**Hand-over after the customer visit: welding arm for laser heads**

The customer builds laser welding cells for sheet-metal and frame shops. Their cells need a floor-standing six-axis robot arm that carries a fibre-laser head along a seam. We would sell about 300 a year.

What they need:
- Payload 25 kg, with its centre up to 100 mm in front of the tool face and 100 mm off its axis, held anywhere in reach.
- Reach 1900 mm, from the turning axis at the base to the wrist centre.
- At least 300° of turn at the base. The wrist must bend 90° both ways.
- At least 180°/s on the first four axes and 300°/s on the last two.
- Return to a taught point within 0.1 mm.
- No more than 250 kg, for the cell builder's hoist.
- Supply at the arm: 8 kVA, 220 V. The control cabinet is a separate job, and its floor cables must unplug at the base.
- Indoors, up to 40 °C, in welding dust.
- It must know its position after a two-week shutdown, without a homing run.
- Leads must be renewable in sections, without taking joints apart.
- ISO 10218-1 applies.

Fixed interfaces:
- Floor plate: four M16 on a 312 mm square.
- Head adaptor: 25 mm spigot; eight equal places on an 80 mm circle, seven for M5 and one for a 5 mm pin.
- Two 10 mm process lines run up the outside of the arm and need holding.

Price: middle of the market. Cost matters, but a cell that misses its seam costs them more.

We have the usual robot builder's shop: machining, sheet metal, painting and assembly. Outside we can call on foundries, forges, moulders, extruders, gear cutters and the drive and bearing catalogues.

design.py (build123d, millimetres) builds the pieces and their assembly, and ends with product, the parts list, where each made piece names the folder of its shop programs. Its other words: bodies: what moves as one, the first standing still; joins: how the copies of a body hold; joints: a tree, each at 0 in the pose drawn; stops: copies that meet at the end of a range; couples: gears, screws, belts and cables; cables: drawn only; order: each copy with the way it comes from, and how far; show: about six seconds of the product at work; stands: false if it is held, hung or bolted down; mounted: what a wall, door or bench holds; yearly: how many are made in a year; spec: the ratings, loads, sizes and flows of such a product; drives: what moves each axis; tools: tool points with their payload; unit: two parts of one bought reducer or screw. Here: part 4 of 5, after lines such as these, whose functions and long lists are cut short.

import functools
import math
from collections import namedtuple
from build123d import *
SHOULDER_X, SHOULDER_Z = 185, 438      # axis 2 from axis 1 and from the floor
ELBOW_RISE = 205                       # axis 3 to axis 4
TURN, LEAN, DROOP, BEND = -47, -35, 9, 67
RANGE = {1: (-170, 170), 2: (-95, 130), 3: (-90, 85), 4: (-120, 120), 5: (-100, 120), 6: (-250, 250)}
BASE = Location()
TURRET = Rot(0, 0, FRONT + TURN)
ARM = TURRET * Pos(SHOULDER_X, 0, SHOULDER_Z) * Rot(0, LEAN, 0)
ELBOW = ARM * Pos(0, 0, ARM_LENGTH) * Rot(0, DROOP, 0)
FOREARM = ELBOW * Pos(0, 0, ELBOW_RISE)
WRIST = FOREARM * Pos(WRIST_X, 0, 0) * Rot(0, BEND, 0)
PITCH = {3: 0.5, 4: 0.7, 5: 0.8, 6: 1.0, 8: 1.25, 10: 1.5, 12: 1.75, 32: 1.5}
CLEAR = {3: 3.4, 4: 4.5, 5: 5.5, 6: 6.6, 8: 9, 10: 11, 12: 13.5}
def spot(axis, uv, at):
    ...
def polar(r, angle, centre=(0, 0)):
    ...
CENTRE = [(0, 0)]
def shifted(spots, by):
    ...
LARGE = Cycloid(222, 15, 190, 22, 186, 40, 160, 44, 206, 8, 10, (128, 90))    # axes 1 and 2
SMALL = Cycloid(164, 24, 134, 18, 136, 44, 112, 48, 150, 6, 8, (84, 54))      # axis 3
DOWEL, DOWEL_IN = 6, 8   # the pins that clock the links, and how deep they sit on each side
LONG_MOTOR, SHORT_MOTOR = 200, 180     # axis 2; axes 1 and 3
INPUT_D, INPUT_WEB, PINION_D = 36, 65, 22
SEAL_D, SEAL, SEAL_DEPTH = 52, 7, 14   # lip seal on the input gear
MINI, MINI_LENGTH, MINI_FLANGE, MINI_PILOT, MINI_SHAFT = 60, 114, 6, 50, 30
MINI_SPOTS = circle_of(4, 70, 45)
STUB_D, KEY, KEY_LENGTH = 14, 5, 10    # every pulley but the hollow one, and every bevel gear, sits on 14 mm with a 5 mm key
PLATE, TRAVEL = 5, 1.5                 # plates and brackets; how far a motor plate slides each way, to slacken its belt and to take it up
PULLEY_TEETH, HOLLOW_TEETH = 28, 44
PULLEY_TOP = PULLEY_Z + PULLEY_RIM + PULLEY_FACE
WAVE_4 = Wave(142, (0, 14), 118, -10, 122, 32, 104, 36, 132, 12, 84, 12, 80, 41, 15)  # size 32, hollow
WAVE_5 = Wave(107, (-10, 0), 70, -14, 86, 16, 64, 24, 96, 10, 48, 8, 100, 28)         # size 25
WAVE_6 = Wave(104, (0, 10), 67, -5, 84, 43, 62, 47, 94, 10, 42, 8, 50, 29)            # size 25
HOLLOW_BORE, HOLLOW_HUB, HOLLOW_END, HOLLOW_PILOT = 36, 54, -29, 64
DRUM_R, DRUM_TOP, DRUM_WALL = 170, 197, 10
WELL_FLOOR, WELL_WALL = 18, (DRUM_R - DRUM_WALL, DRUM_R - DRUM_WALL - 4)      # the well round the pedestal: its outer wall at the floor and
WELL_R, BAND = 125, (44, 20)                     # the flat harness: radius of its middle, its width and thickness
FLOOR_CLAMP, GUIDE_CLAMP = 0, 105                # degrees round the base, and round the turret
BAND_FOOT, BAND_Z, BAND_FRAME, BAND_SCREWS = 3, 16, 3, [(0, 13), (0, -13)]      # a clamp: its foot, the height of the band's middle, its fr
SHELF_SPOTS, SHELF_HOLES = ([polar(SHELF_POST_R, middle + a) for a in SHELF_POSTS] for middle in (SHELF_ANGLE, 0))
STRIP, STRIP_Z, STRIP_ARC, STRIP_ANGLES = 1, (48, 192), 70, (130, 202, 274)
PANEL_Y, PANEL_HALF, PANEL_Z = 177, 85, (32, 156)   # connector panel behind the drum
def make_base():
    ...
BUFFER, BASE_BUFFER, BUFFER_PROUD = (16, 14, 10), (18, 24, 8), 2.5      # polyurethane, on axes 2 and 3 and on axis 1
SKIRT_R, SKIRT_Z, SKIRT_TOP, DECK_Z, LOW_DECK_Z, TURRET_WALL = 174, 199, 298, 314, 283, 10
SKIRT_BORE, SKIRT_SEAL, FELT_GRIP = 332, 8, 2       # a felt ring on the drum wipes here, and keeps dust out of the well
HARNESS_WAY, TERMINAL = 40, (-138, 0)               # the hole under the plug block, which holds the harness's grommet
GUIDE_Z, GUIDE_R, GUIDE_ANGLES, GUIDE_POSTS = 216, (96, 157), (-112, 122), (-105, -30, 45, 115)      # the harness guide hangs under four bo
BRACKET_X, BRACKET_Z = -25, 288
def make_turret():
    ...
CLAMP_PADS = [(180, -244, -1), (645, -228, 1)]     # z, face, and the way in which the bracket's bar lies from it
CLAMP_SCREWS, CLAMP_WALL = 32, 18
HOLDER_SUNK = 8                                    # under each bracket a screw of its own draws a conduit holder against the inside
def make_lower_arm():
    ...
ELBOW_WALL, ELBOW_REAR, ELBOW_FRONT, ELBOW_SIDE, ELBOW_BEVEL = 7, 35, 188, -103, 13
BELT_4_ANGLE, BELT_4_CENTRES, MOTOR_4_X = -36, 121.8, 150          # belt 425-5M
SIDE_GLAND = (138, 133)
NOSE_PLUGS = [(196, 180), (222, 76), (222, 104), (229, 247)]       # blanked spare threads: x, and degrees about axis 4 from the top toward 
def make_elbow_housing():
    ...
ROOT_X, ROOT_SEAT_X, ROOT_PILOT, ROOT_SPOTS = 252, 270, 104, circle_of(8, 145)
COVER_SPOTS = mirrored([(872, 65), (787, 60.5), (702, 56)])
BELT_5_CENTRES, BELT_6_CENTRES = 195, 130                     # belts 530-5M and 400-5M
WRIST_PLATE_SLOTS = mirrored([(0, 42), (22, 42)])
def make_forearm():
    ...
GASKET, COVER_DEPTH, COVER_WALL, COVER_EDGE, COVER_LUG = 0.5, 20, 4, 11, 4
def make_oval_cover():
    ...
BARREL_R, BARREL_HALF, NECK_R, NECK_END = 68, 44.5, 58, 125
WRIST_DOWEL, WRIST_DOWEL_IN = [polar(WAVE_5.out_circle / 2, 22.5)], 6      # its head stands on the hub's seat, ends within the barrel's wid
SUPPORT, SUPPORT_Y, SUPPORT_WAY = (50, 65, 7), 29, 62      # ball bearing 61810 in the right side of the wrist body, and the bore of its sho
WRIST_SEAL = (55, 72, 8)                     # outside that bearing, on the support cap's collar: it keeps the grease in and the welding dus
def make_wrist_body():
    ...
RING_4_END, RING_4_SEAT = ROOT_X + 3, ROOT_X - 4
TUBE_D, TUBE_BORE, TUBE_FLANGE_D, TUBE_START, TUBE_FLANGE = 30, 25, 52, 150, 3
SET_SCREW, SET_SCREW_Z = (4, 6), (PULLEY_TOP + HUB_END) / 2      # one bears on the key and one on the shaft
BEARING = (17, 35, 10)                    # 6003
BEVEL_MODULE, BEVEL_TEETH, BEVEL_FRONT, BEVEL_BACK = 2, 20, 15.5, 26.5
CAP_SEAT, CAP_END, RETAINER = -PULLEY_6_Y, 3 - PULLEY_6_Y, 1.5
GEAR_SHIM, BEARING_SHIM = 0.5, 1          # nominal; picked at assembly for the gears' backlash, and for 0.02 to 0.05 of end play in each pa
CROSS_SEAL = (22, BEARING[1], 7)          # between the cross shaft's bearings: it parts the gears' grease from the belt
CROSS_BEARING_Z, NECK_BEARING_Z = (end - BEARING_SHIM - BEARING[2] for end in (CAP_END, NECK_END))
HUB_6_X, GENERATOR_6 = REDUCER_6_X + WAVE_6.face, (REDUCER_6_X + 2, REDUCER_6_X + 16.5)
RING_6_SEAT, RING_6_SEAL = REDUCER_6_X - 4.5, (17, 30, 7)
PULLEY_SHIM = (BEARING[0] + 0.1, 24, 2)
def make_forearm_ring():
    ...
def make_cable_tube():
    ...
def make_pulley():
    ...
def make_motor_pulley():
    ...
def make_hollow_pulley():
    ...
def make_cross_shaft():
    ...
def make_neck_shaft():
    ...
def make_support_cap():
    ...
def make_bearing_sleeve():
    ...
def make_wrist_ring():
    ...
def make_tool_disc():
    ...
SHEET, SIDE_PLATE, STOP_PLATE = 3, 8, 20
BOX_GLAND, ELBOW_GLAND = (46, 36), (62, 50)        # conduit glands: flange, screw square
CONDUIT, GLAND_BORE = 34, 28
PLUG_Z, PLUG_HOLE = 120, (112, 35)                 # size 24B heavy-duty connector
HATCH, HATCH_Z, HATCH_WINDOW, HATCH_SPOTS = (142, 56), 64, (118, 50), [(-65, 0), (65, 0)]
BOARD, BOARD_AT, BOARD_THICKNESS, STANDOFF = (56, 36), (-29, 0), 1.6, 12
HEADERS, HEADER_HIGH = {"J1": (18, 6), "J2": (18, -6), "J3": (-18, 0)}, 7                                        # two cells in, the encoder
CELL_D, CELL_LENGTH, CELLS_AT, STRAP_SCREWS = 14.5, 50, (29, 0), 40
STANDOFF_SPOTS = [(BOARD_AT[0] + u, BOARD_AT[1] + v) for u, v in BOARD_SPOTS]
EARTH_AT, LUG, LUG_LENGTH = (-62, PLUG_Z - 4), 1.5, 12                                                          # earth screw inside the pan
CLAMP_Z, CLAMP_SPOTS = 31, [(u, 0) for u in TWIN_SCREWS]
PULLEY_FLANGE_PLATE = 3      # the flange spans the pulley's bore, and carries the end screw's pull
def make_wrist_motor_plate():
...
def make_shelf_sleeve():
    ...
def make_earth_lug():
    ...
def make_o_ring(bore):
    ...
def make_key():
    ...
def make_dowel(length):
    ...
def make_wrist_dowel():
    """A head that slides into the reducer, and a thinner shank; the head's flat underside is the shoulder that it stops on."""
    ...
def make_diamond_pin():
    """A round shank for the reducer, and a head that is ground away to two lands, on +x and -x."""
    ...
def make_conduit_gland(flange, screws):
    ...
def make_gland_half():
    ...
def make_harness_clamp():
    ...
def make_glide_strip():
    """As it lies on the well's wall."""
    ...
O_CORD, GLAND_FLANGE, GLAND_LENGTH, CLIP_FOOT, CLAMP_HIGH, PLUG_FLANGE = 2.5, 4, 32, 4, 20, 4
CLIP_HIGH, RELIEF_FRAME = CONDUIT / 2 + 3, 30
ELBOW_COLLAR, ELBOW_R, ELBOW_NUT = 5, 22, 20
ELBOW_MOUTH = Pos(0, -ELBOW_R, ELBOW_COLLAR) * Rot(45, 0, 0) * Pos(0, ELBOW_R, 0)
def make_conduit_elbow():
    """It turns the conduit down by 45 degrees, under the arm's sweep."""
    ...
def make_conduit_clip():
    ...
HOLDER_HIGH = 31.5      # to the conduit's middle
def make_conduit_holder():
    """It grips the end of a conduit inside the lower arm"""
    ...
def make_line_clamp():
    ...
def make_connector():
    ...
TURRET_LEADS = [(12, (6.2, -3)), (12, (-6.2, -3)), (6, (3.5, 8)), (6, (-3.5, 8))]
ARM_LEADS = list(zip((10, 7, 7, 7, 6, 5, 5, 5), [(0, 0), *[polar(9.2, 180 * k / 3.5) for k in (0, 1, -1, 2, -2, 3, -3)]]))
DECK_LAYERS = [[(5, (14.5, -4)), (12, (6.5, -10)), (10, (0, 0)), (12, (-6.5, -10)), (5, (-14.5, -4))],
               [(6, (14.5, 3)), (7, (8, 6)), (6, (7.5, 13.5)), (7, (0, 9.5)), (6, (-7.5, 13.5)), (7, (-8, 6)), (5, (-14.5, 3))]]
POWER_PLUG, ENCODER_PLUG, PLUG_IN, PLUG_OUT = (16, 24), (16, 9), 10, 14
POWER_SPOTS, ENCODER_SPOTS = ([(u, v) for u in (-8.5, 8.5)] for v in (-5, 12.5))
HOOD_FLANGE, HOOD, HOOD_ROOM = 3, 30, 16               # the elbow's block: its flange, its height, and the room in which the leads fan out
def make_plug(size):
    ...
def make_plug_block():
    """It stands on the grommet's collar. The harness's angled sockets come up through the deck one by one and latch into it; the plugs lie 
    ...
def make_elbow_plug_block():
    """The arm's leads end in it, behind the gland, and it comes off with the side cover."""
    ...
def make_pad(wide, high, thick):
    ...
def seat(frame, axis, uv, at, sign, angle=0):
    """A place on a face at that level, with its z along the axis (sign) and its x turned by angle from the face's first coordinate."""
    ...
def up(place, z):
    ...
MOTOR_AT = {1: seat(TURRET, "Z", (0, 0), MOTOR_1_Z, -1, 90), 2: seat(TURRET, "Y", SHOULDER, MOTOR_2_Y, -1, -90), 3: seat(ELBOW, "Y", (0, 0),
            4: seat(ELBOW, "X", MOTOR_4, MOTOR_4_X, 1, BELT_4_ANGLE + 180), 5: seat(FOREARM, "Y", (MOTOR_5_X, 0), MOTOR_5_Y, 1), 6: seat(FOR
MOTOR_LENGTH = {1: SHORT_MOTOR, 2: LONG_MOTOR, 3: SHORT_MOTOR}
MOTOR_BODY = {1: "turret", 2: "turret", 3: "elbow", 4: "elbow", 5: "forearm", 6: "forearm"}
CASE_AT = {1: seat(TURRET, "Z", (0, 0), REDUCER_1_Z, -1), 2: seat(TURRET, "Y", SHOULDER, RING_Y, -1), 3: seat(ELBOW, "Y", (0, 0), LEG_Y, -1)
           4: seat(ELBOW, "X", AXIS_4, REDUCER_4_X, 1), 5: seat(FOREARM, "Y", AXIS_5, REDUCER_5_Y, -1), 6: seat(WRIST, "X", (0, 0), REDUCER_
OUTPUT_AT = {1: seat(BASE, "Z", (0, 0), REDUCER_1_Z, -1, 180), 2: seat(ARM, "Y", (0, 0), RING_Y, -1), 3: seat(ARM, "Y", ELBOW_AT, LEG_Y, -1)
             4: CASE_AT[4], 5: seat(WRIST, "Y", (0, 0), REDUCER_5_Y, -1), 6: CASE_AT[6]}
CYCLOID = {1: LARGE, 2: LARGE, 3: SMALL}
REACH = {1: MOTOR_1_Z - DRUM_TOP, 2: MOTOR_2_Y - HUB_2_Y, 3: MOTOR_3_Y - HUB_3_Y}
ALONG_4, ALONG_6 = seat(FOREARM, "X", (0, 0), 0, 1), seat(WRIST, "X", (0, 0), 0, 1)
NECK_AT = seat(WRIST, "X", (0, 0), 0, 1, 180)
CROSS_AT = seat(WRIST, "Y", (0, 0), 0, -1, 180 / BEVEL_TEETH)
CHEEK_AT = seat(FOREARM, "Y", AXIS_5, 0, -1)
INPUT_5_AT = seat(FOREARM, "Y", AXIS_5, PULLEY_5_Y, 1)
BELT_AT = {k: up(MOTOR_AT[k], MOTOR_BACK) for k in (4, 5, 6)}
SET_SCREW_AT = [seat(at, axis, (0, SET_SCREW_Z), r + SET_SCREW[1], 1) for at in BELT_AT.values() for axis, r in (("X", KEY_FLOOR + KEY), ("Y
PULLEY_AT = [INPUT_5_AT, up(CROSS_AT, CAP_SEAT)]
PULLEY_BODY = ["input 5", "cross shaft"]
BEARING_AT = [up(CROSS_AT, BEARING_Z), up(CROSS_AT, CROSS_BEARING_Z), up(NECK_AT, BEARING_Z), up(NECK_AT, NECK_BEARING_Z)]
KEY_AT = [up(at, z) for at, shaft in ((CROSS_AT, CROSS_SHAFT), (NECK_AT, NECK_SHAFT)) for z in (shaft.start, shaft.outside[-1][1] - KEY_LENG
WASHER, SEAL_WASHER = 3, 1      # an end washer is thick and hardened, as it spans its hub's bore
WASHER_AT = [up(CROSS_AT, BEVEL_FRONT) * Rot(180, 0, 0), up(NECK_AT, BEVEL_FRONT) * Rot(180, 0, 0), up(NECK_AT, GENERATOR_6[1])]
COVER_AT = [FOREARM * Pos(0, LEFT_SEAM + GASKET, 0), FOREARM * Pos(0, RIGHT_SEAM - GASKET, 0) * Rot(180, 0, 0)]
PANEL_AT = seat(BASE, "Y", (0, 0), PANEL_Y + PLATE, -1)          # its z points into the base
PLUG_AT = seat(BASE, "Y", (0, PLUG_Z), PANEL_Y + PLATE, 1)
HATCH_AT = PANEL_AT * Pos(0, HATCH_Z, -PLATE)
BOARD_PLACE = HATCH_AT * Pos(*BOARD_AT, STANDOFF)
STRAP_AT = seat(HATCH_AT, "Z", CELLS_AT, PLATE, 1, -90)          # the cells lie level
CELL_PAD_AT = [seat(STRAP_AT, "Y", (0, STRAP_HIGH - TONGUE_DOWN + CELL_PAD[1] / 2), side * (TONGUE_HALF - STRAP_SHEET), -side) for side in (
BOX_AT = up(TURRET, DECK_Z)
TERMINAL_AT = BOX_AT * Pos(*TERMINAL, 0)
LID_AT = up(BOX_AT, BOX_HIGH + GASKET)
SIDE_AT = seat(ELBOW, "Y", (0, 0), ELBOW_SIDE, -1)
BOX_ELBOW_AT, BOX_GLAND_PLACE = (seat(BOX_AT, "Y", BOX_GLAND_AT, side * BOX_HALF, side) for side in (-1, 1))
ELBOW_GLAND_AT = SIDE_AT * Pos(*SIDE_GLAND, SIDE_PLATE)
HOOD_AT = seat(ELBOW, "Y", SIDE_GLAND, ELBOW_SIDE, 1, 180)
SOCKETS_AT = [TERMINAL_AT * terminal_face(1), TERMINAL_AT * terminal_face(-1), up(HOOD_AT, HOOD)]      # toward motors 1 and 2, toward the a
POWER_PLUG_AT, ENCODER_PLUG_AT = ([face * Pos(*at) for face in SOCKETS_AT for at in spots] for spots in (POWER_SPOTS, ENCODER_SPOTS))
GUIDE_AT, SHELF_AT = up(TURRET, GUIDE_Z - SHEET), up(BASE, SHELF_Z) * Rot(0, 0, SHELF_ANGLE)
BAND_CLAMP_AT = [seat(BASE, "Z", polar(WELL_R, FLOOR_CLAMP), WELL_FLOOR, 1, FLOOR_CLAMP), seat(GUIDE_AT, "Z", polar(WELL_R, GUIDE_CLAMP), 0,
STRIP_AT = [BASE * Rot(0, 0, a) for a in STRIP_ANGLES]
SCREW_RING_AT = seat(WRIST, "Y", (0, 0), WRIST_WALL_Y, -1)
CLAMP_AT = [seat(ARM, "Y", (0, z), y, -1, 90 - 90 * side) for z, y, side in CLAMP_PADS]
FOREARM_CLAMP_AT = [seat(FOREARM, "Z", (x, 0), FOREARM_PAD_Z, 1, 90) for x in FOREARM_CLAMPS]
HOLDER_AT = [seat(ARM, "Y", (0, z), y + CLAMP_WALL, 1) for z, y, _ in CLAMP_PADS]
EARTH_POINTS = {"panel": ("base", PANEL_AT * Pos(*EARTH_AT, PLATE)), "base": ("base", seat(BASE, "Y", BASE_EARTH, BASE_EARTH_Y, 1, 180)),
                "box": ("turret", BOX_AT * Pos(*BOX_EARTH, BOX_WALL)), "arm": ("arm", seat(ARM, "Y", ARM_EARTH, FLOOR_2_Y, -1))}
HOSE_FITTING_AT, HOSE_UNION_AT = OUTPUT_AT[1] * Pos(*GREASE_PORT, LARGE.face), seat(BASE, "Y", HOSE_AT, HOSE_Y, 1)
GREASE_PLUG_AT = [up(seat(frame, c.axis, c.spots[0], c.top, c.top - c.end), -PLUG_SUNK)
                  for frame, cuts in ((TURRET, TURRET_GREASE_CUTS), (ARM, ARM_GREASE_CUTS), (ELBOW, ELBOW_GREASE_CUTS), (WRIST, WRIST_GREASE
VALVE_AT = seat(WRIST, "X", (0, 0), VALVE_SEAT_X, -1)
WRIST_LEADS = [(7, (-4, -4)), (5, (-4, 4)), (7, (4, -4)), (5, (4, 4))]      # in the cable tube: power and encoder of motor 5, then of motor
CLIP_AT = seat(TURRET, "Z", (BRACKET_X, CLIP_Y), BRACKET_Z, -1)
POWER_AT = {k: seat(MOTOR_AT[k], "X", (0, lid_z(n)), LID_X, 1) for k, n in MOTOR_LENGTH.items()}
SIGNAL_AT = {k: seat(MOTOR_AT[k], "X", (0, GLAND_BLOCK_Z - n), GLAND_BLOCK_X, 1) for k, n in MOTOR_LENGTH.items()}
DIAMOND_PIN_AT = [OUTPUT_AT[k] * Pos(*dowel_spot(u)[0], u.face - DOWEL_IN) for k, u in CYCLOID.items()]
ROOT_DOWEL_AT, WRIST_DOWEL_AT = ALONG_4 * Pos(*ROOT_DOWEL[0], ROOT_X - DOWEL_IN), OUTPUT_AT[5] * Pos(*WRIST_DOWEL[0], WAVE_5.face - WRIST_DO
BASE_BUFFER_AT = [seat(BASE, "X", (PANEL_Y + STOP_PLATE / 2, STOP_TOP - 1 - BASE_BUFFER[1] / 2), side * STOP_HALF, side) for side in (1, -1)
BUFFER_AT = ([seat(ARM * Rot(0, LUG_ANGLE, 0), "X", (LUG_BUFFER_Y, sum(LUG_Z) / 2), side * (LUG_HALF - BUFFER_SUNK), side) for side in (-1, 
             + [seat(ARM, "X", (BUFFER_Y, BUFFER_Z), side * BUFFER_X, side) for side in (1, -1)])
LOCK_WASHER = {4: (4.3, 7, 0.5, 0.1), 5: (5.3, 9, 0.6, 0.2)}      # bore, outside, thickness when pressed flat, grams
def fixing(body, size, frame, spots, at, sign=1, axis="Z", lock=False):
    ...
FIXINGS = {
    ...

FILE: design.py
    **{f"flange {k}.{n}": fixing(MOTOR_BODY[k], (3, 6, True), MOTOR_AT[k], c.spots, c.top, c.top, c.axis) for k in MOTOR_LENGTH for n, c in enumerate(FLANGE_THREADS)},
    **{f"gear {k}": fixing(f"rotor {k}", (6, 25), MOTOR_AT[k], CENTRE, INPUT_WEB + SEAL_WASHER) for k in MOTOR_LENGTH},
    **{f"motor {k}": fixing(MOTOR_BODY[k], (4, 10), MOTOR_AT[k], MINI_SPOTS, -MINI_FLANGE, -1) for k in (4, 5, 6)},
    **{f"plate {k}": fixing("forearm", (4, 12), MOTOR_AT[k], WRIST_PLATE_SLOTS, PLATE) for k in (5, 6)},
    **{f"pulley {k}": fixing(body, (5, 12, True), at, CENTRE, PULLEY_TOP + PULLEY_FLANGE_PLATE, lock=True) for k, (body, at) in enumerate(zip(PULLEY_BODY, PULLEY_AT), 1)},
    **{f"washer {k}": fixing(body, (5, 12, True), at, CENTRE, WASHER, lock=True) for k, (body, at) in enumerate(zip(("cross shaft", "neck shaft", "neck shaft"), WASHER_AT), 1)},
    **{f"cover {k}": fixing("forearm", (4, 12), at, COVER_SPOTS, COVER_LUG, 1, "Y") for k, at in enumerate(COVER_AT, 1)},
    **{f"holder {k}": fixing("arm", (6, 18), at, CENTRE, -HOLDER_SUNK) for k, at in enumerate(CLAMP_AT, 1)},
    **{f"clamp bracket {k}": fixing("arm", (6, 14), at, [(side * CLAMP_SCREWS / 2, 0) for side in (1, -1)], PLATE) for k, at in enumerate(CLAMP_AT, 1)},
    **{f"clamp {k}": fixing("arm", (5, 25), at, shifted(CLAMP_SPOTS, (0, CLAMP_Z)), PLATE + CLAMP_HIGH) for k, at in enumerate(CLAMP_AT, 1)},
    **{f"clamp {k}": fixing("forearm", (5, 30), at, CLAMP_SPOTS, CLAMP_HIGH) for k, at in enumerate(FOREARM_CLAMP_AT, 3)},
    "hatch": fixing("base", (4, 10), HATCH_AT, HATCH_SPOTS, 0, -1),
}


def screw_name(size):
    return f"{'Button screw' if size[2] else 'Cap screw'} M{size[0]}x{size[1]}"


def screws(*size):
    return [place * make_screw(*f.size) for f in FIXINGS.values() if f.size == (*size, False)[:3] for place in f.places]


def screw_copies(name):
    fixings = list(FIXINGS.values())
    size, count = FIXINGS[name].size, len(FIXINGS[name].places)
    before = sum(len(f.places) for f in fixings[:list(FIXINGS).index(name)] if f.size == size)
    return [f"{screw_name(size)}-{before + k + 1}" for k in range(count)]


def lock_washers(d):
    bore, outside, thickness, _ = LOCK_WASHER[d]
    return each(ring(bore, outside, 0, thickness), [place for f in FIXINGS.values() if f.size[0] == d for place in f.washers])


def washer_copies(name):
    d = FIXINGS[name].size[0]
    before = sum(len(f.washers) for f in list(FIXINGS.values())[:list(FIXINGS).index(name)] if f.size[0] == d)
    return [f"Lock washer M{d}-{before + k + 1}" for k in range(len(FIXINGS[name].washers))]


def each(piece, places):
    return [place * piece for place in places]


if __name__ == "__main__":
    short, minis = [MOTOR_AT[1], MOTOR_AT[3]], [MOTOR_AT[k] for k in (4, 5, 6)]
    assembly = Compound(children=[
        BASE * make_base(),  # Base-1
        TURRET * make_turret(),  # Turret-1
        ARM * make_lower_arm(),  # Lower arm-1
        ELBOW * make_elbow_housing(),  # Elbow housing-1
        FOREARM * make_forearm(),  # Forearm-1
        WRIST * make_wrist_body(),  # Wrist body-1
        *each(make_oval_cover(), COVER_AT),  # Oval cover
        *each(make_oval_gasket(), [seat(at, "Y", (0, 0), 0, -1) for at in COVER_AT]),  # Oval gasket
        SIDE_AT * make_elbow_side_cover(),  # Elbow side cover-1
        seat(ELBOW, "X", (0, 0), ELBOW_REAR - SHEET, 1) * make_elbow_rear_cover(),  # Elbow rear cover-1
        BOX_AT * make_turret_box(),  # Turret box-1
        up(BOX_AT, BOX_HIGH) * make_box_gasket(),  # Box gasket-1
        LID_AT * make_box_lid(),  # Box lid-1
        GUIDE_AT * make_harness_guide(),  # Harness guide-1
        SHELF_AT * make_harness_shelf(),  # Harness shelf-1
        SCREW_RING_AT * make_screw_ring(),  # Screw ring-1
        PANEL_AT * make_connector_panel(),  # Connector panel-1
        HATCH_AT * make_battery_hatch(),  # Battery hatch-1
        seat(BASE, "Y", (0, 0), PANEL_Y + STOP_PLATE, -1) * make_stop_block(),  # Stop block-1
        *each(make_clamp_bracket(), CLAMP_AT),  # Clamp bracket
        up(TURRET, BRACKET_Z) * make_conduit_bracket(),  # Conduit bracket-1
        BOARD_PLACE * make_battery_board(),  # Battery board-1
        STRAP_AT * make_battery_strap(),  # Battery strap-1
        ALONG_4 * make_forearm_ring(),  # Forearm ring-1
        ALONG_4 * make_cable_tube(),  # Cable tube-1
        ALONG_4 * make_hollow_pulley(),  # Hollow pulley-1
        *each(make_pulley(), PULLEY_AT),  # Pulley
        *each(make_motor_pulley(), BELT_AT.values()),  # Motor pulley
        *each(make_pulley_flange(), [up(at, PULLEY_TOP) for at in PULLEY_AT]),  # Pulley flange
        MOTOR_AT[4] * make_elbow_motor_plate(),  # Elbow motor plate-1
        *each(make_wrist_motor_plate(), minis[1:]),  # Wrist motor plate
        CHEEK_AT * make_support_cap(),  # Support cap-1
        up(CHEEK_AT, CAP_END) * make_bearing_retainer(),  # Bearing retainer-1
        CROSS_AT * make_cross_shaft(),  # Cross shaft-1
        NECK_AT * make_neck_shaft(),  # Neck shaft-1
        ALONG_6 * make_bearing_sleeve(),  # Bearing sleeve-1
        ALONG_6 * make_wrist_ring(),  # Wrist ring-1
        ALONG_6 * make_tool_disc(),  # Tool disc-1
        *each(make_motor(SHORT_MOTOR), short),  # Short motor
        *each(make_motor_rotor(SHORT_MOTOR), short),  # Short motor rotor
        *each(make_motor_brake(SHORT_MOTOR), short),  # Short motor brake
        *each(make_motor_encoder(SHORT_MOTOR), short),  # Short motor encoder
        MOTOR_AT[2] * make_motor(LONG_MOTOR),  # Long motor-1
        MOTOR_AT[2] * make_motor_rotor(LONG_MOTOR),  # Long motor rotor-1
        MOTOR_AT[2] * make_motor_brake(LONG_MOTOR),  # Long motor brake-1
        MOTOR_AT[2] * make_motor_encoder(LONG_MOTOR),  # Long motor encoder-1
        *each(make_mini_motor(), minis),  # Small motor
        *each(make_mini_rotor(), minis),  # Small motor rotor
        *each(make_mini_brake(), minis),  # Small motor brake
        *each(make_mini_encoder(), minis),  # Small motor encoder
        *each(make_cycloid_case(LARGE), [CASE_AT[1], CASE_AT[2]]),  # Large reducer case
        *each(make_cycloid_output(LARGE), [OUTPUT_AT[1], OUTPUT_AT[2]]),  # Large reducer output
        CASE_AT[3] * make_cycloid_case(SMALL),  # Elbow reducer case-1
        OUTPUT_AT[3] * make_cycloid_output(SMALL),  # Elbow reducer output-1
        MOTOR_AT[1] * make_input_gear(REACH[1]),  # Axis 1 input gear-1
        MOTOR_AT[2] * make_input_gear(REACH[2]),  # Axis 2 input gear-1
        MOTOR_AT[3] * make_input_gear(REACH[3]),  # Axis 3 input gear-1

        CASE_AT[4] * make_wave_case(WAVE_4, HOLLOW_HUB),  # Axis 4 reducer case-1
        OUTPUT_AT[4] * make_wave_output(WAVE_4, 44.1, HOLLOW_PILOT),  # Axis 4 flexspline-1
        CASE_AT[4] * make_wave_generator_4(),  # Axis 4 wave generator-1
        CASE_AT[5] * make_wave_case(WAVE_5, 20),  # Axis 5 reducer case-1
        OUTPUT_AT[5] * make_wave_output(WAVE_5, 12.1, dowel=WRIST_DOWEL),  # Axis 5 flexspline-1
        INPUT_5_AT * make_wave_generator_5(),  # Axis 5 wave generator-1
        CASE_AT[6] * make_wave_case(WAVE_6, 40, seam=27),  # Axis 6 reducer case-1
        OUTPUT_AT[6] * make_wave_output(WAVE_6, 20),  # Axis 6 flexspline-1
        NECK_AT * make_wave_generator_6(),  # Axis 6 wave generator-1
        *each(make_bevel_gear(), [CROSS_AT, NECK_AT]),  # Bevel gear
        BELT_AT[4] * make_belt(BELT_4_CENTRES, HOLLOW_TEETH),  # Axis 4 belt-1
        BELT_AT[5] * make_belt(BELT_5_CENTRES, PULLEY_TEETH),  # Axis 5 belt-1
        BELT_AT[6] * make_belt(BELT_6_CENTRES, PULLEY_TEETH),  # Axis 6 belt-1
        *each(make_bearing_ring(BEARING, False), BEARING_AT),  # Shaft bearing inner ring
        *each(make_bearing_ring(BEARING, True), BEARING_AT),  # Shaft bearing outer ring
        up(CHEEK_AT, SUPPORT_Y) * make_bearing_ring(SUPPORT, False),  # Support bearing inner ring-1
        up(CHEEK_AT, SUPPORT_Y) * make_bearing_ring(SUPPORT, True),  # Support bearing outer ring-1
        *each(make_key(), KEY_AT),  # Key
        *each(ring(CLEAR[5], 18, 0, WASHER), WASHER_AT),  # End washer
        *each(ring(STUB_D, 20, 0, GEAR_SHIM), [up(at, BEVEL_BACK) for at in (CROSS_AT, NECK_AT)]),  # Gear shim
        *each(ring(25, BEARING[1] - 0.1, 0, BEARING_SHIM), [up(at, BEARING[2]) for at in BEARING_AT[1::2]]),  # Bearing shim
        *each(ring(*PULLEY_SHIM[:2], 0, PULLEY_SHIM[2]), [up(BEARING_AT[1], BEARING[2] + k * PULLEY_SHIM[2]) for k in (0, 1)]),  # Pulley shim
        *each(ring(6.1, 10, 0, SEAL_WASHER), [up(MOTOR_AT[k], INPUT_WEB) for k in CYCLOID]),  # Seal washer
        *each(make_shelf_sleeve(), [SHELF_AT * Pos(*p) for p in SHELF_HOLES]),  # Shelf sleeve
        *lock_washers(4),  # Lock washer M4
        *lock_washers(5),  # Lock washer M5
        *each(make_set_screw(*SET_SCREW), SET_SCREW_AT),  # Set screw
        *each(make_diamond_pin(), DIAMOND_PIN_AT),  # Diamond pin
        ROOT_DOWEL_AT * make_dowel(2 * DOWEL_IN),  # Dowel-1
        WRIST_DOWEL_AT * make_wrist_dowel(),  # Wrist dowel-1
        *each(make_lip_seal(INPUT_D, SEAL_D, SEAL), [up(MOTOR_AT[k], SEAL_DEPTH - SEAL) for k in CYCLOID]),  # Input seal
        up(ALONG_6, NECK_END + 3) * make_lip_seal(*RING_6_SEAL),  # Neck seal-1
        up(CROSS_AT, CROSS_BEARING_Z - 1) * Rot(180, 0, 0) * make_lip_seal(*CROSS_SEAL),  # Cross shaft seal-1
        seat(WRIST, "Y", (0, 0), -BARREL_HALF, 1) * make_lip_seal(*WRIST_SEAL),  # Wrist seal-1
        up(BASE, DRUM_TOP) * ring(SKIRT_BORE - 18, SKIRT_BORE + FELT_GRIP, 0, SKIRT_SEAL),  # Skirt seal-1
        HOSE_FITTING_AT * make_gland(6, 10, 18, 4),  # Hose fitting-1
        HOSE_UNION_AT * make_gland(12, 14, 14, 4),  # Hose union-1
        up(ALONG_6, HUB_6_X - 5) * make_end_cap(20, 4),  # Output end cap-1
        *each(make_set_screw(6, GREASE_PLUG), GREASE_PLUG_AT),  # Grease plug
        VALVE_AT * make_relief_valve(),  # Relief valve-1
        *each(make_o_ring(114.9), [up(MOTOR_AT[k], -1) for k in CYCLOID]),  # Motor O-ring
        *each(make_o_ring(LARGE.spigot_d - 4.5), [up(CASE_AT[k], -10) for k in (1, 2)]),  # Large reducer O-ring
        up(CASE_AT[3], -10) * make_o_ring(SMALL.spigot_d - 4.5),  # Elbow reducer O-ring-1
        *each(make_gland(20, 22, 20, 12.4), POWER_AT.values()),  # Power gland
        *each(make_gland(12, 15, 16, 6.4), SIGNAL_AT.values()),  # Encoder gland
        *each(make_gland_half(), [BOX_GLAND_PLACE * Rot(0, 0, a) for a in (0, 180)]),  # Box gland half
        BOX_ELBOW_AT * make_conduit_elbow(),  # Box elbow-1
        ELBOW_GLAND_AT * make_conduit_gland(*ELBOW_GLAND),  # Elbow gland-1
        CLIP_AT * make_conduit_clip(),  # Conduit clip-1
        *each(make_conduit_holder(), HOLDER_AT),  # Conduit holder
        *each(make_harness_clamp(), BAND_CLAMP_AT),  # Harness clamp
        *each(make_glide_strip(), STRIP_AT),  # Glide strip
        TERMINAL_AT * make_grommet(HARNESS_WAY, 18, DECK_LAYERS[0] + DECK_LAYERS[1]),  # Harness grommet-1
        up(ALONG_4, RING_4_END + TUBE_FLANGE) * make_grommet(TUBE_BORE, 10, WRIST_LEADS),  # Wrist lead grommet-1
        *each(make_earth_lug(), [at for _, at in EARTH_POINTS.values()]),  # Earth lug
        *each(make_line_clamp(), [at * Pos(0, CLAMP_Z, PLATE) for at in CLAMP_AT] + FOREARM_CLAMP_AT),  # Line clamp
        *each(make_pad(*BASE_BUFFER), BASE_BUFFER_AT),  # Stop buffer
        *each(make_pad(*BUFFER), BUFFER_AT),  # Arm buffer
        *each(make_pad(*CELL_PAD), CELL_PAD_AT),  # Cell pad
        TERMINAL_AT * make_plug_block(),  # Plug block-1
        HOOD_AT * make_elbow_plug_block(),  # Elbow plug block-1
        *each(make_plug(POWER_PLUG), POWER_PLUG_AT),  # Power plug
        *each(make_plug(ENCODER_PLUG), ENCODER_PLUG_AT),  # Encoder plug
        PLUG_AT * make_connector(),  # Connector-1
        *each(ring(3, 4.2, 0, STANDOFF), [HATCH_AT * Pos(*p) for p in STANDOFF_SPOTS]),  # Standoff
        *each(lathe([(0, 0), (CELL_D / 2, 0, 1), (CELL_D / 2, CELL_LENGTH, 1), (0, CELL_LENGTH)]),
              [seat(STRAP_AT, "Y", (side * CELL_D / 2, CELL_D / 2), -CELL_LENGTH / 2, 1) for side in (1, -1)]),  # Encoder cell
        *screws(4, 8),  # Cap screw M4x8
        *screws(4, 10),  # Cap screw M4x10
        *screws(4, 12),  # Cap screw M4x12
        *screws(4, 20),  # Cap screw M4x20
        *screws(4, 25),  # Cap screw M4x25
        *screws(5, 12),  # Cap screw M5x12
        *screws(5, 20),  # Cap screw M5x20
        *screws(5, 25),  # Cap screw M5x25
        *screws(5, 30),  # Cap screw M5x30
        *screws(6, 12),  # Cap screw M6x12
        *screws(6, 14),  # Cap screw M6x14
        *screws(6, 16),  # Cap screw M6x16
        *screws(6, 18),  # Cap screw M6x18
        *screws(6, 20),  # Cap screw M6x20
        *screws(6, 25),  # Cap screw M6x25
        *screws(6, 40),  # Cap screw M6x40
        *screws(8, 30),  # Cap screw M8x30
        *screws(8, 35),  # Cap screw M8x35
        *screws(10, 35),  # Cap screw M10x35
        *screws(12, 40),  # Cap screw M12x40
        *screws(3, 5, True),  # Button screw M3x5
        *screws(3, 6, True),  # Button screw M3x6
        *screws(3, 10, True),  # Button screw M3x10
        *screws(4, 6, True),  # Button screw M4x6
        *screws(4, 10, True),  # Button screw M4x10
        *screws(5, 12, True),  # Button screw M5x12
        *screws(6, 8, True),  # Button screw M6x8
    ])

# ---------------------------------------------------------------- the product
GREY, BLACK, BRIGHT = "#d3d5d9 paint", "black paint", "stainless steel"
FRAMES = {"base": BASE, "turret": TURRET, "arm": ARM, "elbow": ELBOW, "forearm": FOREARM, "wrist": WRIST}


def point(frame, *xyz):
    return [round(v, 4) for v in (frame * Pos(*xyz)).position]


def heading(frame, *xyz):
    return [round(v, 7) for v in ((frame * Pos(*xyz)).position - frame.position).normalized()]


def made(name, material, finish, **more):
    return {name: {"folder": name.lower().replace(" ", "_"), "material": material, "finish": finish, **more}}


def bought(name, what, finish, grams, material="steel", threads=(), **more):
    listed = [{"male": False, "d": c.d, "pitch": PITCH[c.d] if c.kind == "tap" else 1.5, "from": list(spot(c.axis, p, c.top)), "to": list(spot(c.axis, p, c.end))} for c in threads for p in c.spots]
    return {name: {"bought": what, "finish": finish, "material": material, "grams": grams, **({"threads": listed} if listed else {}), **more}}


def motor(name, what, grams, threads, shaft):
    return {**bought(name, what, BLACK, grams[0], "aluminium", threads), **bought(f"{name} rotor", what, "steel", grams[1], threads=shaft),
            **bought(f"{name} brake", what, "blackened steel", grams[2]), **bought(f"{name} encoder", what, "green plastic", grams[3], "PBT-GF30")}


def wave(axis, unit, what, grams, generator=()):
    return {**bought(f"Axis {axis} reducer case", what, BRIGHT, grams[0]), **bought(f"Axis {axis} flexspline", what, "steel", grams[1], threads=wave_threads(unit)),
            **bought(f"Axis {axis} wave generator", what, "steel", grams[2], threads=generator)}


def fitting(name, what, d, pitch, grams, finish="nickel", material="brass"):
    return {name: {"bought": what, "finish": finish, "material": material, "grams": grams, "threads": [{"male": True, "d": d, "pitch": pitch, "from": [0, 0, 0], "to": [0, 0, -8]}]}}


def gland(name, d, grams):
    return fitting(name, f"cable gland M{d}x1.5, nickel-plated brass", d, 1.5, grams)


def copies(name, *numbers):
    return [f"{name}-{n}" for n in numbers or (1,)]


def ones(*names):
    return [f"{name}-1" for name in names]


SERVO = "AC servo motor {} frame 220 V {} with 24 V brake and 17-bit multi-turn encoder"
LARGE_NAME, SMALL_NAME = "cycloidal reducer size 125, 121:1, 1225 N m, with input gear", "cycloidal reducer size 50, 121:1, 490 N m, with input gear"
PLUG_NAME = "modular connector: holder with sockets, and keyed, latching plugs for power (400 V, 6 ways 60 A or 18 ways 10 A) and encoders (screened, 6 or 18 ways)"
MOTOR_COPY = {1: ("Short motor", 1), 2: ("Long motor", 1), 3: ("Short motor", 2), 4: ("Small motor", 1), 5: ("Small motor", 2), 6: ("Small motor", 3)}
CASE_COPY = {1: "Large reducer case-1", 2: "Large reducer case-2", 3: "Elbow reducer case-1"}
OUTPUT_COPY = {k: name.replace("case", "output") for k, name in CASE_COPY.items()}
O_RING_COPY = {k: name.replace("case", "O-ring") for k, name in CASE_COPY.items()}


def of_motor(k, *parts):
    name, number = MOTOR_COPY[k]
    return [f"{name} {part}".strip() + f"-{number}" for part in parts]


def stator(k):
    return of_motor(k, "", "brake", "encoder") + ([f"{name}-{k}" for name in ("Power gland", "Encoder gland", "Motor O-ring", "Input seal")] + [CASE_COPY[k], O_RING_COPY[k]] if k in CYCLOID else [])


def wheel(k):
    return [f"Pulley-{k}", f"Pulley flange-{k}"]


def plugs(*faces):
    return [f"{kind} plug-{2 * face + k}" for face in faces for kind in ("Power", "Encoder") for k in (1, 2)]


def set_screws(k):
    return copies("Set screw", 2 * k - 7, 2 * k - 6)


BODIES = {
    "base": ones("Base", "Connector panel", "Connector", "Stop block", "Battery hatch", "Battery board", "Battery strap", "Diamond pin", "Skirt seal", "Hose fitting", "Hose union", "Harness shelf", "Harness clamp") + [OUTPUT_COPY[1]]
    + copies("Glide strip", 1, 2, 3) + copies("Shelf sleeve", 1, 2, 3) + copies("Earth lug", 1, 2) + copies("Standoff", 1, 2, 3, 4) + copies("Encoder cell", 1, 2) + copies("Cell pad", 1, 2) + copies("Stop buffer", 1, 2),
    "turret": ones("Turret", "Turret box", "Box gasket", "Box lid", "Box elbow", "Harness guide", "Conduit bracket", "Conduit clip", "Plug block", "Harness grommet", "Grease plug")
    + ["Earth lug-3", "Harness clamp-2"] + copies("Box gland half", 1, 2) + plugs(0, 1) + stator(1) + stator(2),
    "arm": ["Lower arm-1", OUTPUT_COPY[2], OUTPUT_COPY[3], "Earth lug-4"] + copies("Diamond pin", 2, 3) + copies("Clamp bracket", 1, 2) + copies("Line clamp", 1, 2) + copies("Conduit holder", 1, 2)
    + copies("Arm buffer", 1, 2, 3, 4) + copies("Grease plug", 2, 3),
    "elbow": ones("Elbow housing", "Elbow side cover", "Elbow rear cover", "Elbow gland", "Elbow motor plate", "Axis 4 reducer case", "Axis 4 belt", "Elbow plug block")
    + ["Grease plug-4"] + plugs(2) + stator(3) + stator(4),
    "forearm": ones("Forearm", "Forearm ring", "Cable tube", "Wrist lead grommet", "Axis 4 flexspline", "Axis 5 reducer case", "Axis 5 belt", "Axis 6 belt", "Support cap", "Bearing retainer", "Support bearing inner ring")
    + ["Dowel-1", "Cross shaft seal-1", "Bearing shim-1", "Line clamp-3", "Line clamp-4"] + [c for name in ("Oval cover", "Oval gasket", "Wrist motor plate", "Shaft bearing outer ring") for c in copies(name, 1, 2)] + stator(5) + stator(6),
    "wrist": ones("Wrist body", "Axis 5 flexspline", "Support bearing outer ring", "Bearing sleeve", "Wrist ring", "Neck seal", "Axis 6 reducer case") + copies("Shaft bearing outer ring", 3, 4)
    + ["Bearing shim-2", "Grease plug-5", "Wrist dowel-1"] + ones("Screw ring", "Wrist seal", "Relief valve"),
    "flange": ones("Tool disc", "Axis 6 flexspline", "Output end cap"),
    **{f"rotor {k}": of_motor(k, "rotor") + [f"Axis {k} input gear-1", f"Seal washer-{k}"] for k in (1, 2, 3)},
    **{f"rotor {k}": of_motor(k, "rotor") + [f"Motor pulley-{k - 3}", *set_screws(k)] for k in (4, 5, 6)},
    "input 4": ones("Axis 4 wave generator", "Hollow pulley"),
    "input 5": ["Axis 5 wave generator-1"] + wheel(1),
    "cross shaft": ones("Cross shaft", "Bevel gear", "End washer", "Gear shim") + wheel(2) + copies("Pulley shim", 1, 2) + copies("Key", 1, 2) + copies("Shaft bearing inner ring", 1, 2),
    "neck shaft": ["Neck shaft-1", "Bevel gear-2", "Gear shim-2", "Axis 6 wave generator-1"] + copies("End washer", 2, 3) + copies("Key", 3, 4) + copies("Shaft bearing inner ring", 3, 4),
}


def hinge(name, on, moves, place, axis=(0, 0, 1), limits=None, drawn=0):
    return {"name": name, "type": "hinge", "on": on, "moves": moves, "at": point(place, 0, 0, 0), "axis": heading(place, *axis), **({"range": [v - drawn for v in limits]} if limits else {})}


def drive(k, rated, peak, speed, **more):
    return {"joint": f"axis {k}", "by": of_motor(k, "", "rotor"), "rated": rated, "peak": peak, "speed": speed, "brake": True, **more}


# ---------------------------------------------------------------- steps of assembly
def put(what, place, travel=60, side=(0, 0, 1)):
    return {"put": [what] if isinstance(what, str) else what, "from": heading(place, *side), "travel": travel}


def screw_in(*names):
    """Screws with lock washers go in one by one, each straight after its washer."""
    lots = lambda name: [copy for pair in zip(washer_copies(name), screw_copies(name)) for copy in pair] or [screw_copies(name)]
    return [put(what, FIXINGS[name].places[0], FIXINGS[name].size[1] + 8) for name in names for what in lots(name)]


def group(name, first, *steps):
    return {"group": name, "steps": [{"put": [first] if isinstance(first, str) else first}, *steps]}


BACK, LEFT, RIGHT = (0, 0, -1), (0, 1, 0), (0, -1, 0)


def pulley_on(k):
    return put(f"Pulley-{k}", PULLEY_AT[k - 1], 25)


def flange_on(k):
    return [put(f"Pulley flange-{k}", PULLEY_AT[k - 1], 25), *screw_in(f"pulley {k}")]


def belt_on(k):
    """A belt slides on from the side, before the driven pulley's loose flange."""
    return put(f"Axis {k} belt-1", MOTOR_AT[k], 25)


def plugs_in(*numbers):
    return [put(f"Grease plug-{k}", GREASE_PLUG_AT[k - 1], 15) for k in numbers]


def large_motor(k):
    at = MOTOR_AT[k]
    return group(f"motor {k}", of_motor(k, "", "rotor", "brake", "encoder"), *screw_in(f"ties {k}", f"cap {k}", f"lid {k}", *(f"flange {k}.{n}" for n in range(len(FLANGE_THREADS)))),
                 put(f"Power gland-{k}", POWER_AT[k], 15), put(f"Encoder gland-{k}", SIGNAL_AT[k], 15), put(f"Motor O-ring-{k}", at, 70), put(f"Axis {k} input gear-1", at, 60), put(f"Seal washer-{k}", at, 130), *screw_in(f"gear {k}"))


def small_motor(k, plate, *more):
    return group(f"motor {k}", of_motor(k, "", "rotor", "brake", "encoder"), put(plate, MOTOR_AT[k], 30), *screw_in(f"motor {k}"), put(f"Motor pulley-{k - 3}", MOTOR_AT[k], 30),
                 *[put(copy, at, 15) for copy, at in zip(set_screws(k), SET_SCREW_AT[2 * k - 8:])], *more)


def cycloid(k):
    return group(f"reducer {k}", [CASE_COPY[k], OUTPUT_COPY[k]], {"put": [O_RING_COPY[k]], "in_place": "opened"}, put(f"Diamond pin-{k}", CASE_AT[k], 20))


def cycloid_drive(k):
    return [put(f"@reducer {k}", CASE_AT[k], 90), *screw_in(f"case {k}"), put(f"Input seal-{k}", MOTOR_AT[k], 40, BACK), put(f"@motor {k}", MOTOR_AT[k], 200, BACK), *screw_in(f"motor {k}")]


def bearing(k):
    return [f"Shaft bearing inner ring-{k}", f"Shaft bearing outer ring-{k}"]


def key_in(n):
    return put(f"Key-{n}", KEY_AT[n - 1], 12, (1, 0, 0))


def bevel_unit(k, at, housing, shaft, seal=(), outer_end=(), last=()):
    return [group(shaft.lower(), f"{shaft}-1", put(bearing(2 * k - 1), at, 40, BACK), put(f"Gear shim-{k}", at, 20, BACK), key_in(2 * k - 1)),
            group(housing.lower(), f"{housing}-1", put("@" + shaft.lower(), at, 130), *[put(copy, at, 45) for copy in seal], put(bearing(2 * k), at, 60),
                  *outer_end, put(f"Bevel gear-{k}", at, 25, BACK), put(f"End washer-{k}", at, 10, BACK), *screw_in(f"washer {k}"), *last)]


def earth_on(name):
    return [put(f"Earth lug-{list(EARTH_POINTS).index(name) + 1}", EARTH_POINTS[name][1], 10), *screw_in(f"earth {name}")]


def strain_wave(k):
    return ones(f"Axis {k} reducer case", f"Axis {k} flexspline", f"Axis {k} wave generator")


def beside_the_tube(screw, at):
    """A screw of the forearm's root comes in from the side, and then along its axis."""
    return {"put": [screw], "path": [[40 * v for v in heading(ALONG_4, 0, 0, 1)], [80 * v for v in heading(ALONG_4, *at, 0)]]}


def through_the_pocket(k, lift, along):
    """A holder is clamped on its conduit's end outside, and the conduit pushes it in at the arm's pocket and along the hollow, to its ledge."""
    return {"put": [f"Conduit holder-{k}"], "path": [[abs(sum(move)) * v for v in heading(ARM, *move)] for move in ((0, lift, 0), (0, 0, along), (0, -140, 0))]}


def against_the_wall(k):
    """A glide strip comes down into the open well, and is pressed outward."""
    return {"put": [f"Glide strip-{k}"], "path": [[*polar(-12, STRIP_ANGLES[k - 1] + STRIP_ARC / 2), 0], [0, 0, 200]]}


# Flange faces round grease that have no O-ring get liquid sealant; the arm's leads are drawn in and plugged before lid and covers are closed
ORDER = [
    *[large_motor(k) for k in CYCLOID], *[cycloid(k) for k in CYCLOID],
    small_motor(4, "Elbow motor plate-1", belt_on(4)), small_motor(5, "Wrist motor plate-1"), small_motor(6, "Wrist motor plate-2"),
    *bevel_unit(1, CROSS_AT, "Support cap", "Cross shaft", ones("Cross shaft seal"), [*[put(copy, CROSS_AT, 30) for copy in copies("Pulley shim", 1, 2)], key_in(2)]),
    # Each bearing shim goes in just before the piece that shuts it in: the wrist ring here, and the retainer once the support cap sits in the fork.
    group("wrist ring", "Wrist ring-1", put("Neck seal-1", ALONG_6, 20)),
    # The neck shaft's outer key stands higher than the seal's lip, so it goes in after the wrist ring.
    *bevel_unit(2, NECK_AT, "Bearing sleeve", "Neck shaft", last=[put("Bearing shim-2", ALONG_6, 40), put("@wrist ring", ALONG_6, 50), *screw_in("sleeve"), key_in(4)]),
    group("strap", "Battery strap-1", *[put(f"Cell pad-{k}", at, 10) for k, at in enumerate(CELL_PAD_AT, 1)]),
    group("panel", "Connector panel-1", put("Connector-1", PLUG_AT, 40), *screw_in("connector"), *earth_on("panel")),
    group("hatch", "Battery hatch-1", put(copies("Standoff", 1, 2, 3, 4), HATCH_AT, 20, BACK), put("Battery board-1", HATCH_AT, 20),
          *screw_in("board"), put("Encoder cell-1", HATCH_AT, 20), put("Encoder cell-2", HATCH_AT, 20), put("@strap", HATCH_AT, 25), *screw_in("strap")),
    group("turret", "Turret-1", *cycloid_drive(1), put("Hose fitting-1", HOSE_FITTING_AT, 15), *cycloid_drive(2), *screw_in("grease 2"), *plugs_in(1),
          put("Harness guide-1", GUIDE_AT, 50, BACK), *screw_in("guide"), put("Harness clamp-2", BAND_CLAMP_AT[1], 40), *screw_in("guide clamp")),
    group("box", "Turret box-1", *[put(f"Box gland half-{k}", BOX_GLAND_PLACE, 20) for k in (1, 2)], *screw_in("box gland"), put("Box elbow-1", BOX_ELBOW_AT, 20), *earth_on("box")),
    group("bracket", "Conduit bracket-1", put("Conduit clip-1", CLIP_AT, 20), *screw_in("clip")),
    group("side cover", "Elbow side cover-1", put("Elbow gland-1", SIDE_AT, 20), *screw_in("elbow gland"), put(["Elbow plug block-1", *plugs(2)], HOOD_AT, 20), *screw_in("elbow plug block")),
    group("reducer 4", strain_wave(4), put("Hollow pulley-1", ALONG_4, 20, BACK), *screw_in("hollow pulley")),
    group("forearm ring", "Forearm ring-1", put("Dowel-1", ALONG_4, 20)),
    group("elbow", "Elbow housing-1", *cycloid_drive(3), put("@reducer 4", ALONG_4, 100), *screw_in("case 4"), put("@motor 4", ALONG_4, 170, BACK), *screw_in("plate 4"),
          put("@forearm ring", ALONG_4, 20), *screw_in("output 4"), put("Cable tube-1", ALONG_4, 120), *screw_in("cable tube"),
          put("Wrist lead grommet-1", ALONG_4, 20), *plugs_in(4), *screw_in(*(f"nose plug {k + 1}" for k in range(len(NOSE_PLUGS))))),
    # The nest grips the wrist body by its barrel and the fork is slid over it, so that the force which presses dowel, support bearing and seal in never goes through reducer 5.
    group("forearm", "Wrist body-1", put("Wrist dowel-1", WRIST, 20, LEFT), *plugs_in(5), put("Relief valve-1", VALVE_AT, 15),
          put("Forearm-1", WRIST, 200, (-1, 0, 0)), put(strain_wave(5), FOREARM, 70, LEFT), *screw_in("case 5"), put("Screw ring-1", FOREARM, 120, RIGHT), *screw_in("output 5"),
          put(ones("Support bearing inner ring", "Support bearing outer ring"), FOREARM, 60, RIGHT), put("Wrist seal-1", FOREARM, 45, RIGHT), put("@support cap", FOREARM, 80, RIGHT),
          put("Bearing shim-1", FOREARM, 40, RIGHT), put("Bearing retainer-1", FOREARM, 30, RIGHT), *screw_in("support cap"),
          put("@bearing sleeve", ALONG_6, 140), *screw_in("wrist ring"), put(strain_wave(6), ALONG_6, 40), *screw_in("case 6"),
          put("End washer-3", ALONG_6, 40), *screw_in("washer 3"), put("Output end cap-1", ALONG_6, 15), put("Tool disc-1", ALONG_6, 20), *screw_in("tool disc"),
          pulley_on(1), pulley_on(2), put("@motor 5", FOREARM, 150, LEFT), put("@motor 6", FOREARM, 150, RIGHT), belt_on(5), belt_on(6),
          *flange_on(1), *flange_on(2), *screw_in("plate 5", "plate 6")),

    # The harness comes in at the panel's window, and is laid into the floor clamp while the well is open. Its upper end is closed into the guide's clamp and led through the deck
    # with the turret hanging 200 over the base. The two are joined on a stand that is open under the pedestal, where the driver reaches the screws.
    group("base", "Base-1", *screw_in("front drain", "side drain"), *earth_on("base"), put("Hose union-1", HOSE_UNION_AT, 15), *[against_the_wall(k) for k in (1, 2, 3)],
          put("Harness clamp-1", BASE, 200), *screw_in("floor clamp"), put("@panel", BASE, 50, LEFT), *screw_in("panel"), put("Harness shelf-1", BASE, 40),
          put(copies("Shelf sleeve", 1, 2, 3), BASE, 15), *screw_in("shelf"), put("Skirt seal-1", BASE, 20), put("@turret", BASE, 200), *screw_in("output 1")),
    {"put": ["@base"]}, put("Stop block-1", BASE, 30, LEFT), *screw_in("stop"),
    put("Harness grommet-1", TURRET, 25), put("@box", TURRET, 80), *screw_in("box"), put(["Plug block-1", *plugs(0, 1)], TURRET, 70), *screw_in("plug block"),
    put("Box gasket-1", TURRET, 20), put("Box lid-1", TURRET, 20), *screw_in("box lid"), put("@bracket", TURRET, 20), *screw_in("bracket"),
    put("Lower arm-1", ARM, 60, RIGHT), *screw_in("output 2"), *earth_on("arm"),
    put("@elbow", ARM, 70, LEFT), *screw_in("output 3"), *plugs_in(2, 3),
    put("@forearm", ALONG_4, 40), *[beside_the_tube(copy, at) for copy, at in zip(screw_copies("root"), ROOT_SPOTS)],
    put("Elbow rear cover-1", ELBOW, 20, (-1, 0, 0.5)), *screw_in("rear cover"), put("@side cover", SIDE_AT, 60), *screw_in("side cover"), put("@hatch", HATCH_AT, 60, BACK), *screw_in("hatch"),
    *[step for k, at in enumerate(COVER_AT, 1) for step in (put(f"Oval gasket-{k}", at, 25, LEFT), put(f"Oval cover-{k}", at, 30, LEFT), *screw_in(f"cover {k}"))],
    through_the_pocket(1, 12, -150), through_the_pocket(2, 16, 138), *screw_in("holder 1", "holder 2"),
    *[step for k, at in enumerate(CLAMP_AT, 1) for step in (put(f"Clamp bracket-{k}", at, 15), *screw_in(f"clamp bracket {k}"), put(f"Line clamp-{k}", at, 15), *screw_in(f"clamp {k}"))],
    *[step for k, at in enumerate(FOREARM_CLAMP_AT, 3) for step in (put(f"Line clamp-{k}", at, 15), *screw_in(f"clamp {k}"))],
    *[put(f"Stop buffer-{k}", at, 10) for k, at in enumerate(BASE_BUFFER_AT, 1)], *[put(f"Arm buffer-{k}", at, 10) for k, at in enumerate(BUFFER_AT, 1)],
]

# ---------------------------------------------------------------- cables
def via(body, xyz, direction, frame=None):
    frame = frame or FRAMES[body]
    return [body, point(frame, *xyz), heading(frame, *direction)]


def cable(d, *stations, finish="black rubber"):
    return {"d": d, "finish": finish, "through": list(stations)}


def in_well(body, r, angle, z, onward, rise=0):
    """A station in the base's well, running round the pedestal."""
    return via(body, (*polar(r, angle), z), (*polar(onward, angle + 90), rise))


def harness(leads, layer):
    """One layer of the flat harness: from the connector's clamp down to the floor clamp, round the rolling loop to the guide's clamp, and up through the deck's grommet."""
    cables, r = [], WELL_R - BAND[0] / 2
    low, high = WELL_FLOOR + BAND_Z + layer, GUIDE_Z - SHEET - BAND_Z - layer
    for d, (u, v) in leads:
        r += d / 2
        cables.append(cable(
            d, *[via("base", (r - 98, PANEL_Y + PLATE - depth, PLUG_Z + layer), RIGHT) for depth in (18, RELIEF_FRAME)],
            in_well("base", r, 66, PLUG_Z + layer, -1), in_well("base", r, 36, 77 + layer, -1, -1.3), *[in_well("base", r, a, low, -1) for a in (FLOOR_CLAMP + 4, FLOOR_CLAMP - 4, -45, -85, LOOP_ANGLE)],
            in_well("base", r, LOOP_ANGLE - math.degrees((high - low) / 2 / r), (low + high) / 2, 0, 1), *[in_well("base", r, a, high, 1) for a in (LOOP_ANGLE, -80)],
            *[in_well("turret", r, a, high, 1) for a in (GUIDE_CLAMP - 4, GUIDE_CLAMP + 4, 146)],
            *[via("turret", (TERMINAL[0] + u, TERMINAL[1] + v, z), (0, 0, 1)) for z in (280, DECK_Z + 2)]))
        r += d / 2
    return cables


def from_plug(face, lead):
    """Where a lead leaves its plug: counted as in TURRET_LEADS on the first face, and as in ARM_LEADS on the others."""
    wrist = [(0, -7.5), (0, 0), (0, 7.5)], [(-5.2, 0), (0, 0), (5.2, 0)]
    spots = POWER_SPOTS + ENCODER_SPOTS if face == 0 else [POWER_SPOTS[0], *shifted(wrist[0], POWER_SPOTS[1]), ENCODER_SPOTS[0], *shifted(wrist[1], ENCODER_SPOTS[1])]
    return via("elbow" if face == 2 else "turret", (*spots[lead], PLUG_OUT), (0, 0, 1), SOCKETS_AT[face])


def to_the_elbow(u, v):
    return [via("turret", (u, v, -1), (0, 0, 1), BOX_ELBOW_AT), via("turret", (u, v, 4), (0, 0, 1), BOX_ELBOW_AT * ELBOW_MOUTH)]


def tie(body, at, along, d):
    """A cable tie round a cloth sleeve."""
    frame = FRAMES[body] * Location(Plane(at, z_dir=along))
    return cable(2.5, *[via(body, (*polar(d / 2 + 1, a), 0), (*polar(1, a + 90), 0), frame) for a in range(0, 361, 90)], finish="black plastic")


def to_earth(name):
    body, at = EARTH_POINTS[name]
    return via(body, (0, LUG_LENGTH, 2), (0, -1, -0.7), at)


def into(k, glands):
    """Straight through the gland of a 130 frame motor."""
    return [via(MOTOR_BODY[k], (0, 0, z), BACK, glands[k]) for z in (16, 0)]


def into_small(k, z, side=-1):
    """The plug of a 60 frame motor."""
    return via(MOTOR_BODY[k], (side * 11, MINI / 2 + 3.5, z), (-side, 0, 0), MOTOR_AT[k])


def in_holder(k, along):
    z, y, _ = CLAMP_PADS[k - 1]
    return via("arm", (0, y + CLAMP_WALL + HOLDER_HIGH, z + along), (0, 0, 1))


def from_sleeve(y, z):
    return via("turret", (0, 128 + y, 366 + z), (1, 0, 0.2))


def to_the_wrist(lead, place):
    """A loop in the elbow and the hollow of axis 4, where the lead has room to twist; the grommet holds it, and it goes on along the forearm."""
    _, (y, z) = WRIST_LEADS[place]
    return [from_plug(2, lead), via("elbow", (100 - z, -34 + y, 152 + 2 * z + 3 * place), (-0.9, 0.25, 0.5)), via("elbow", (76, y - 20, 186 + z), (0, 0.45, 0.9)), via("elbow", (104, y - 3, ELBOW_RISE + z), (1, 0.2, 0)),
            via("elbow", (TUBE_START, y, ELBOW_RISE + z), AHEAD), via("forearm", (RING_4_END + TUBE_FLANGE, y, z), AHEAD), via("forearm", (450, 3 * y, 2 * z - 24), AHEAD)]


def on_board(header):
    return via("base", (*HEADERS[header], BOARD_THICKNESS + HEADER_HIGH), BACK, BOARD_PLACE)


ORANGE, AHEAD, ARM_BUNDLE = "#f07f35 rubber", (1, 0, 0), 24
LOOP_ANGLE, LAYERS = -15 + (TURN - RANGE[1][1]) / 2, (-3.5, 6)      # the bend runs from -15 to -185 degrees round the base
POWER_Z, SIGNAL_Z = -82, -94      # along a 60 frame motor
SLEEVE_3, TIES_3 = 30, [((112, 36, -46), (-0.5, 0.7, -0.7)), ((88, 78, -81), (-0.4, 0.8, -0.55))]
GLAND_X, GLAND_Z = BOX_GLAND_AT[0], DECK_Z + BOX_GLAND_AT[1]
CABLES = [
    # The harness is twelve high-flex leads, laced flat in two layers in a greased polyamide sleeve; it ends in the box's plug block, and is renewed without the arm's leads.
    *[lead for leads, layer in zip(DECK_LAYERS, LAYERS) for lead in harness(leads, layer)],
    *[cable(d, from_plug(0, k), via("turret", (GLAND_X + u, BOX_HALF + 12, GLAND_Z + v), LEFT)) for k, (d, (u, v)) in enumerate(TURRET_LEADS)],
    # the arm's leads: from their plugs in the box into the conduit, and from its other end into the elbow's plug block
    *[cable(d, from_plug(1, k), *to_the_elbow(u, v)) for k, (d, (u, v)) in enumerate(ARM_LEADS)],
    *[cable(d, *[via("elbow", (u, v, z), (0, 0, 1), HOOD_AT) for z in (-20, HOOD_ROOM)]) for d, (u, v) in ARM_LEADS],
    # conduit from the box, under the arm's sweep, into its lower pocket
    cable(CONDUIT, *[via("turret", (0, 0, z), (0, 0, 1), BOX_ELBOW_AT * ELBOW_MOUTH) for z in (4, ELBOW_NUT + 10)], via("turret", (-122, -158, 291), (0.3, -1, -0.3)), via("turret", (-84, -207, 276), (1, -0.5, -0.25)),
          *[via("turret", (x, 0, CLIP_HIGH + 0.5), AHEAD, CLIP_AT) for x in (-6, 6)],
          via("turret", (58, -246, 276), (0.9, -0.5, 0.12)), via("turret", (135, -278, 290), (1, -0.15, 0.25)),
          via("turret", (212, -278, 362), (0.2, 0.25, 1)), via("arm", (12, -212, 36), (-0.1, 0.55, 1)), in_holder(1, -50), in_holder(1, 12), finish="black plastic"),
    cable(ARM_BUNDLE, in_holder(1, 12), via("arm", (0, -196, 400), (0, 0, 1)), in_holder(2, -12)),
    # conduit from the upper pocket to the elbow
    cable(CONDUIT, in_holder(2, -12), via("arm", (0, -175, 715), (0, 0, 1)), via("arm", (0, -190, 762), (0, -0.7, 1)), via("arm", (-30, -265, 860), (0.3, -0.6, 0.7)),
          via("elbow", (118, -242, 127), (0.45, 1, -0.05)), via("elbow", (SIDE_GLAND[0], ELBOW_SIDE - 42, SIDE_GLAND[1]), LEFT), via("elbow", (SIDE_GLAND[0], ELBOW_SIDE - 20, SIDE_GLAND[1]), LEFT), finish="black plastic"),
    # motors 1 and 2: in a cloth sleeve along the turret's left side
    cable(30, via("turret", (GLAND_X, BOX_HALF + 12, GLAND_Z), LEFT), via("turret", (GLAND_X + 3, BOX_HALF + 38, GLAND_Z), (0.25, 1, 0)), via("turret", (-72, 134, 352), (1, 0.05, 0.12)),
          from_sleeve(0, 0), finish="black fabric"),
    cable(12, from_sleeve(-7, 5), via("turret", (52, 124, 425), (0, 0.1, 1)), via("turret", (14, 130, 480), (-0.6, -0.3, 0.7)), *into(1, POWER_AT), finish=ORANGE),
    cable(6, from_sleeve(5, 9), via("turret", (38, 138, 430), (-0.2, 0, 1)), via("turret", (-6, 134, 495), (-0.2, -0.3, 1)), via("turret", (0, 88, 545), (0.1, -1, 0.4)), *into(1, SIGNAL_AT)),
    cable(12, from_sleeve(0, -8), via("turret", (92, 160, 356), (0.8, 0.4, -0.45)), via("turret", (122, 184, 320), (0.3, 0.1, -1)), via("turret", (152, 180, 288), (1, -0.1, 0)),
          via("turret", (SHOULDER_X, 173, 332), (0, 0, 1)), *into(2, POWER_AT), finish=ORANGE),
    cable(6, from_sleeve(10, 0), via("turret", (100, 195, 355), (0.7, 0.6, -0.35)), via("turret", (138, 246, 315), (0.4, 0.5, -0.8)), via("turret", (170, 268, 290), (1, 0.2, 0)),
          via("turret", (SHOULDER_X + 2, 252, 332), (0, -0.45, 1)), *into(2, SIGNAL_AT)),
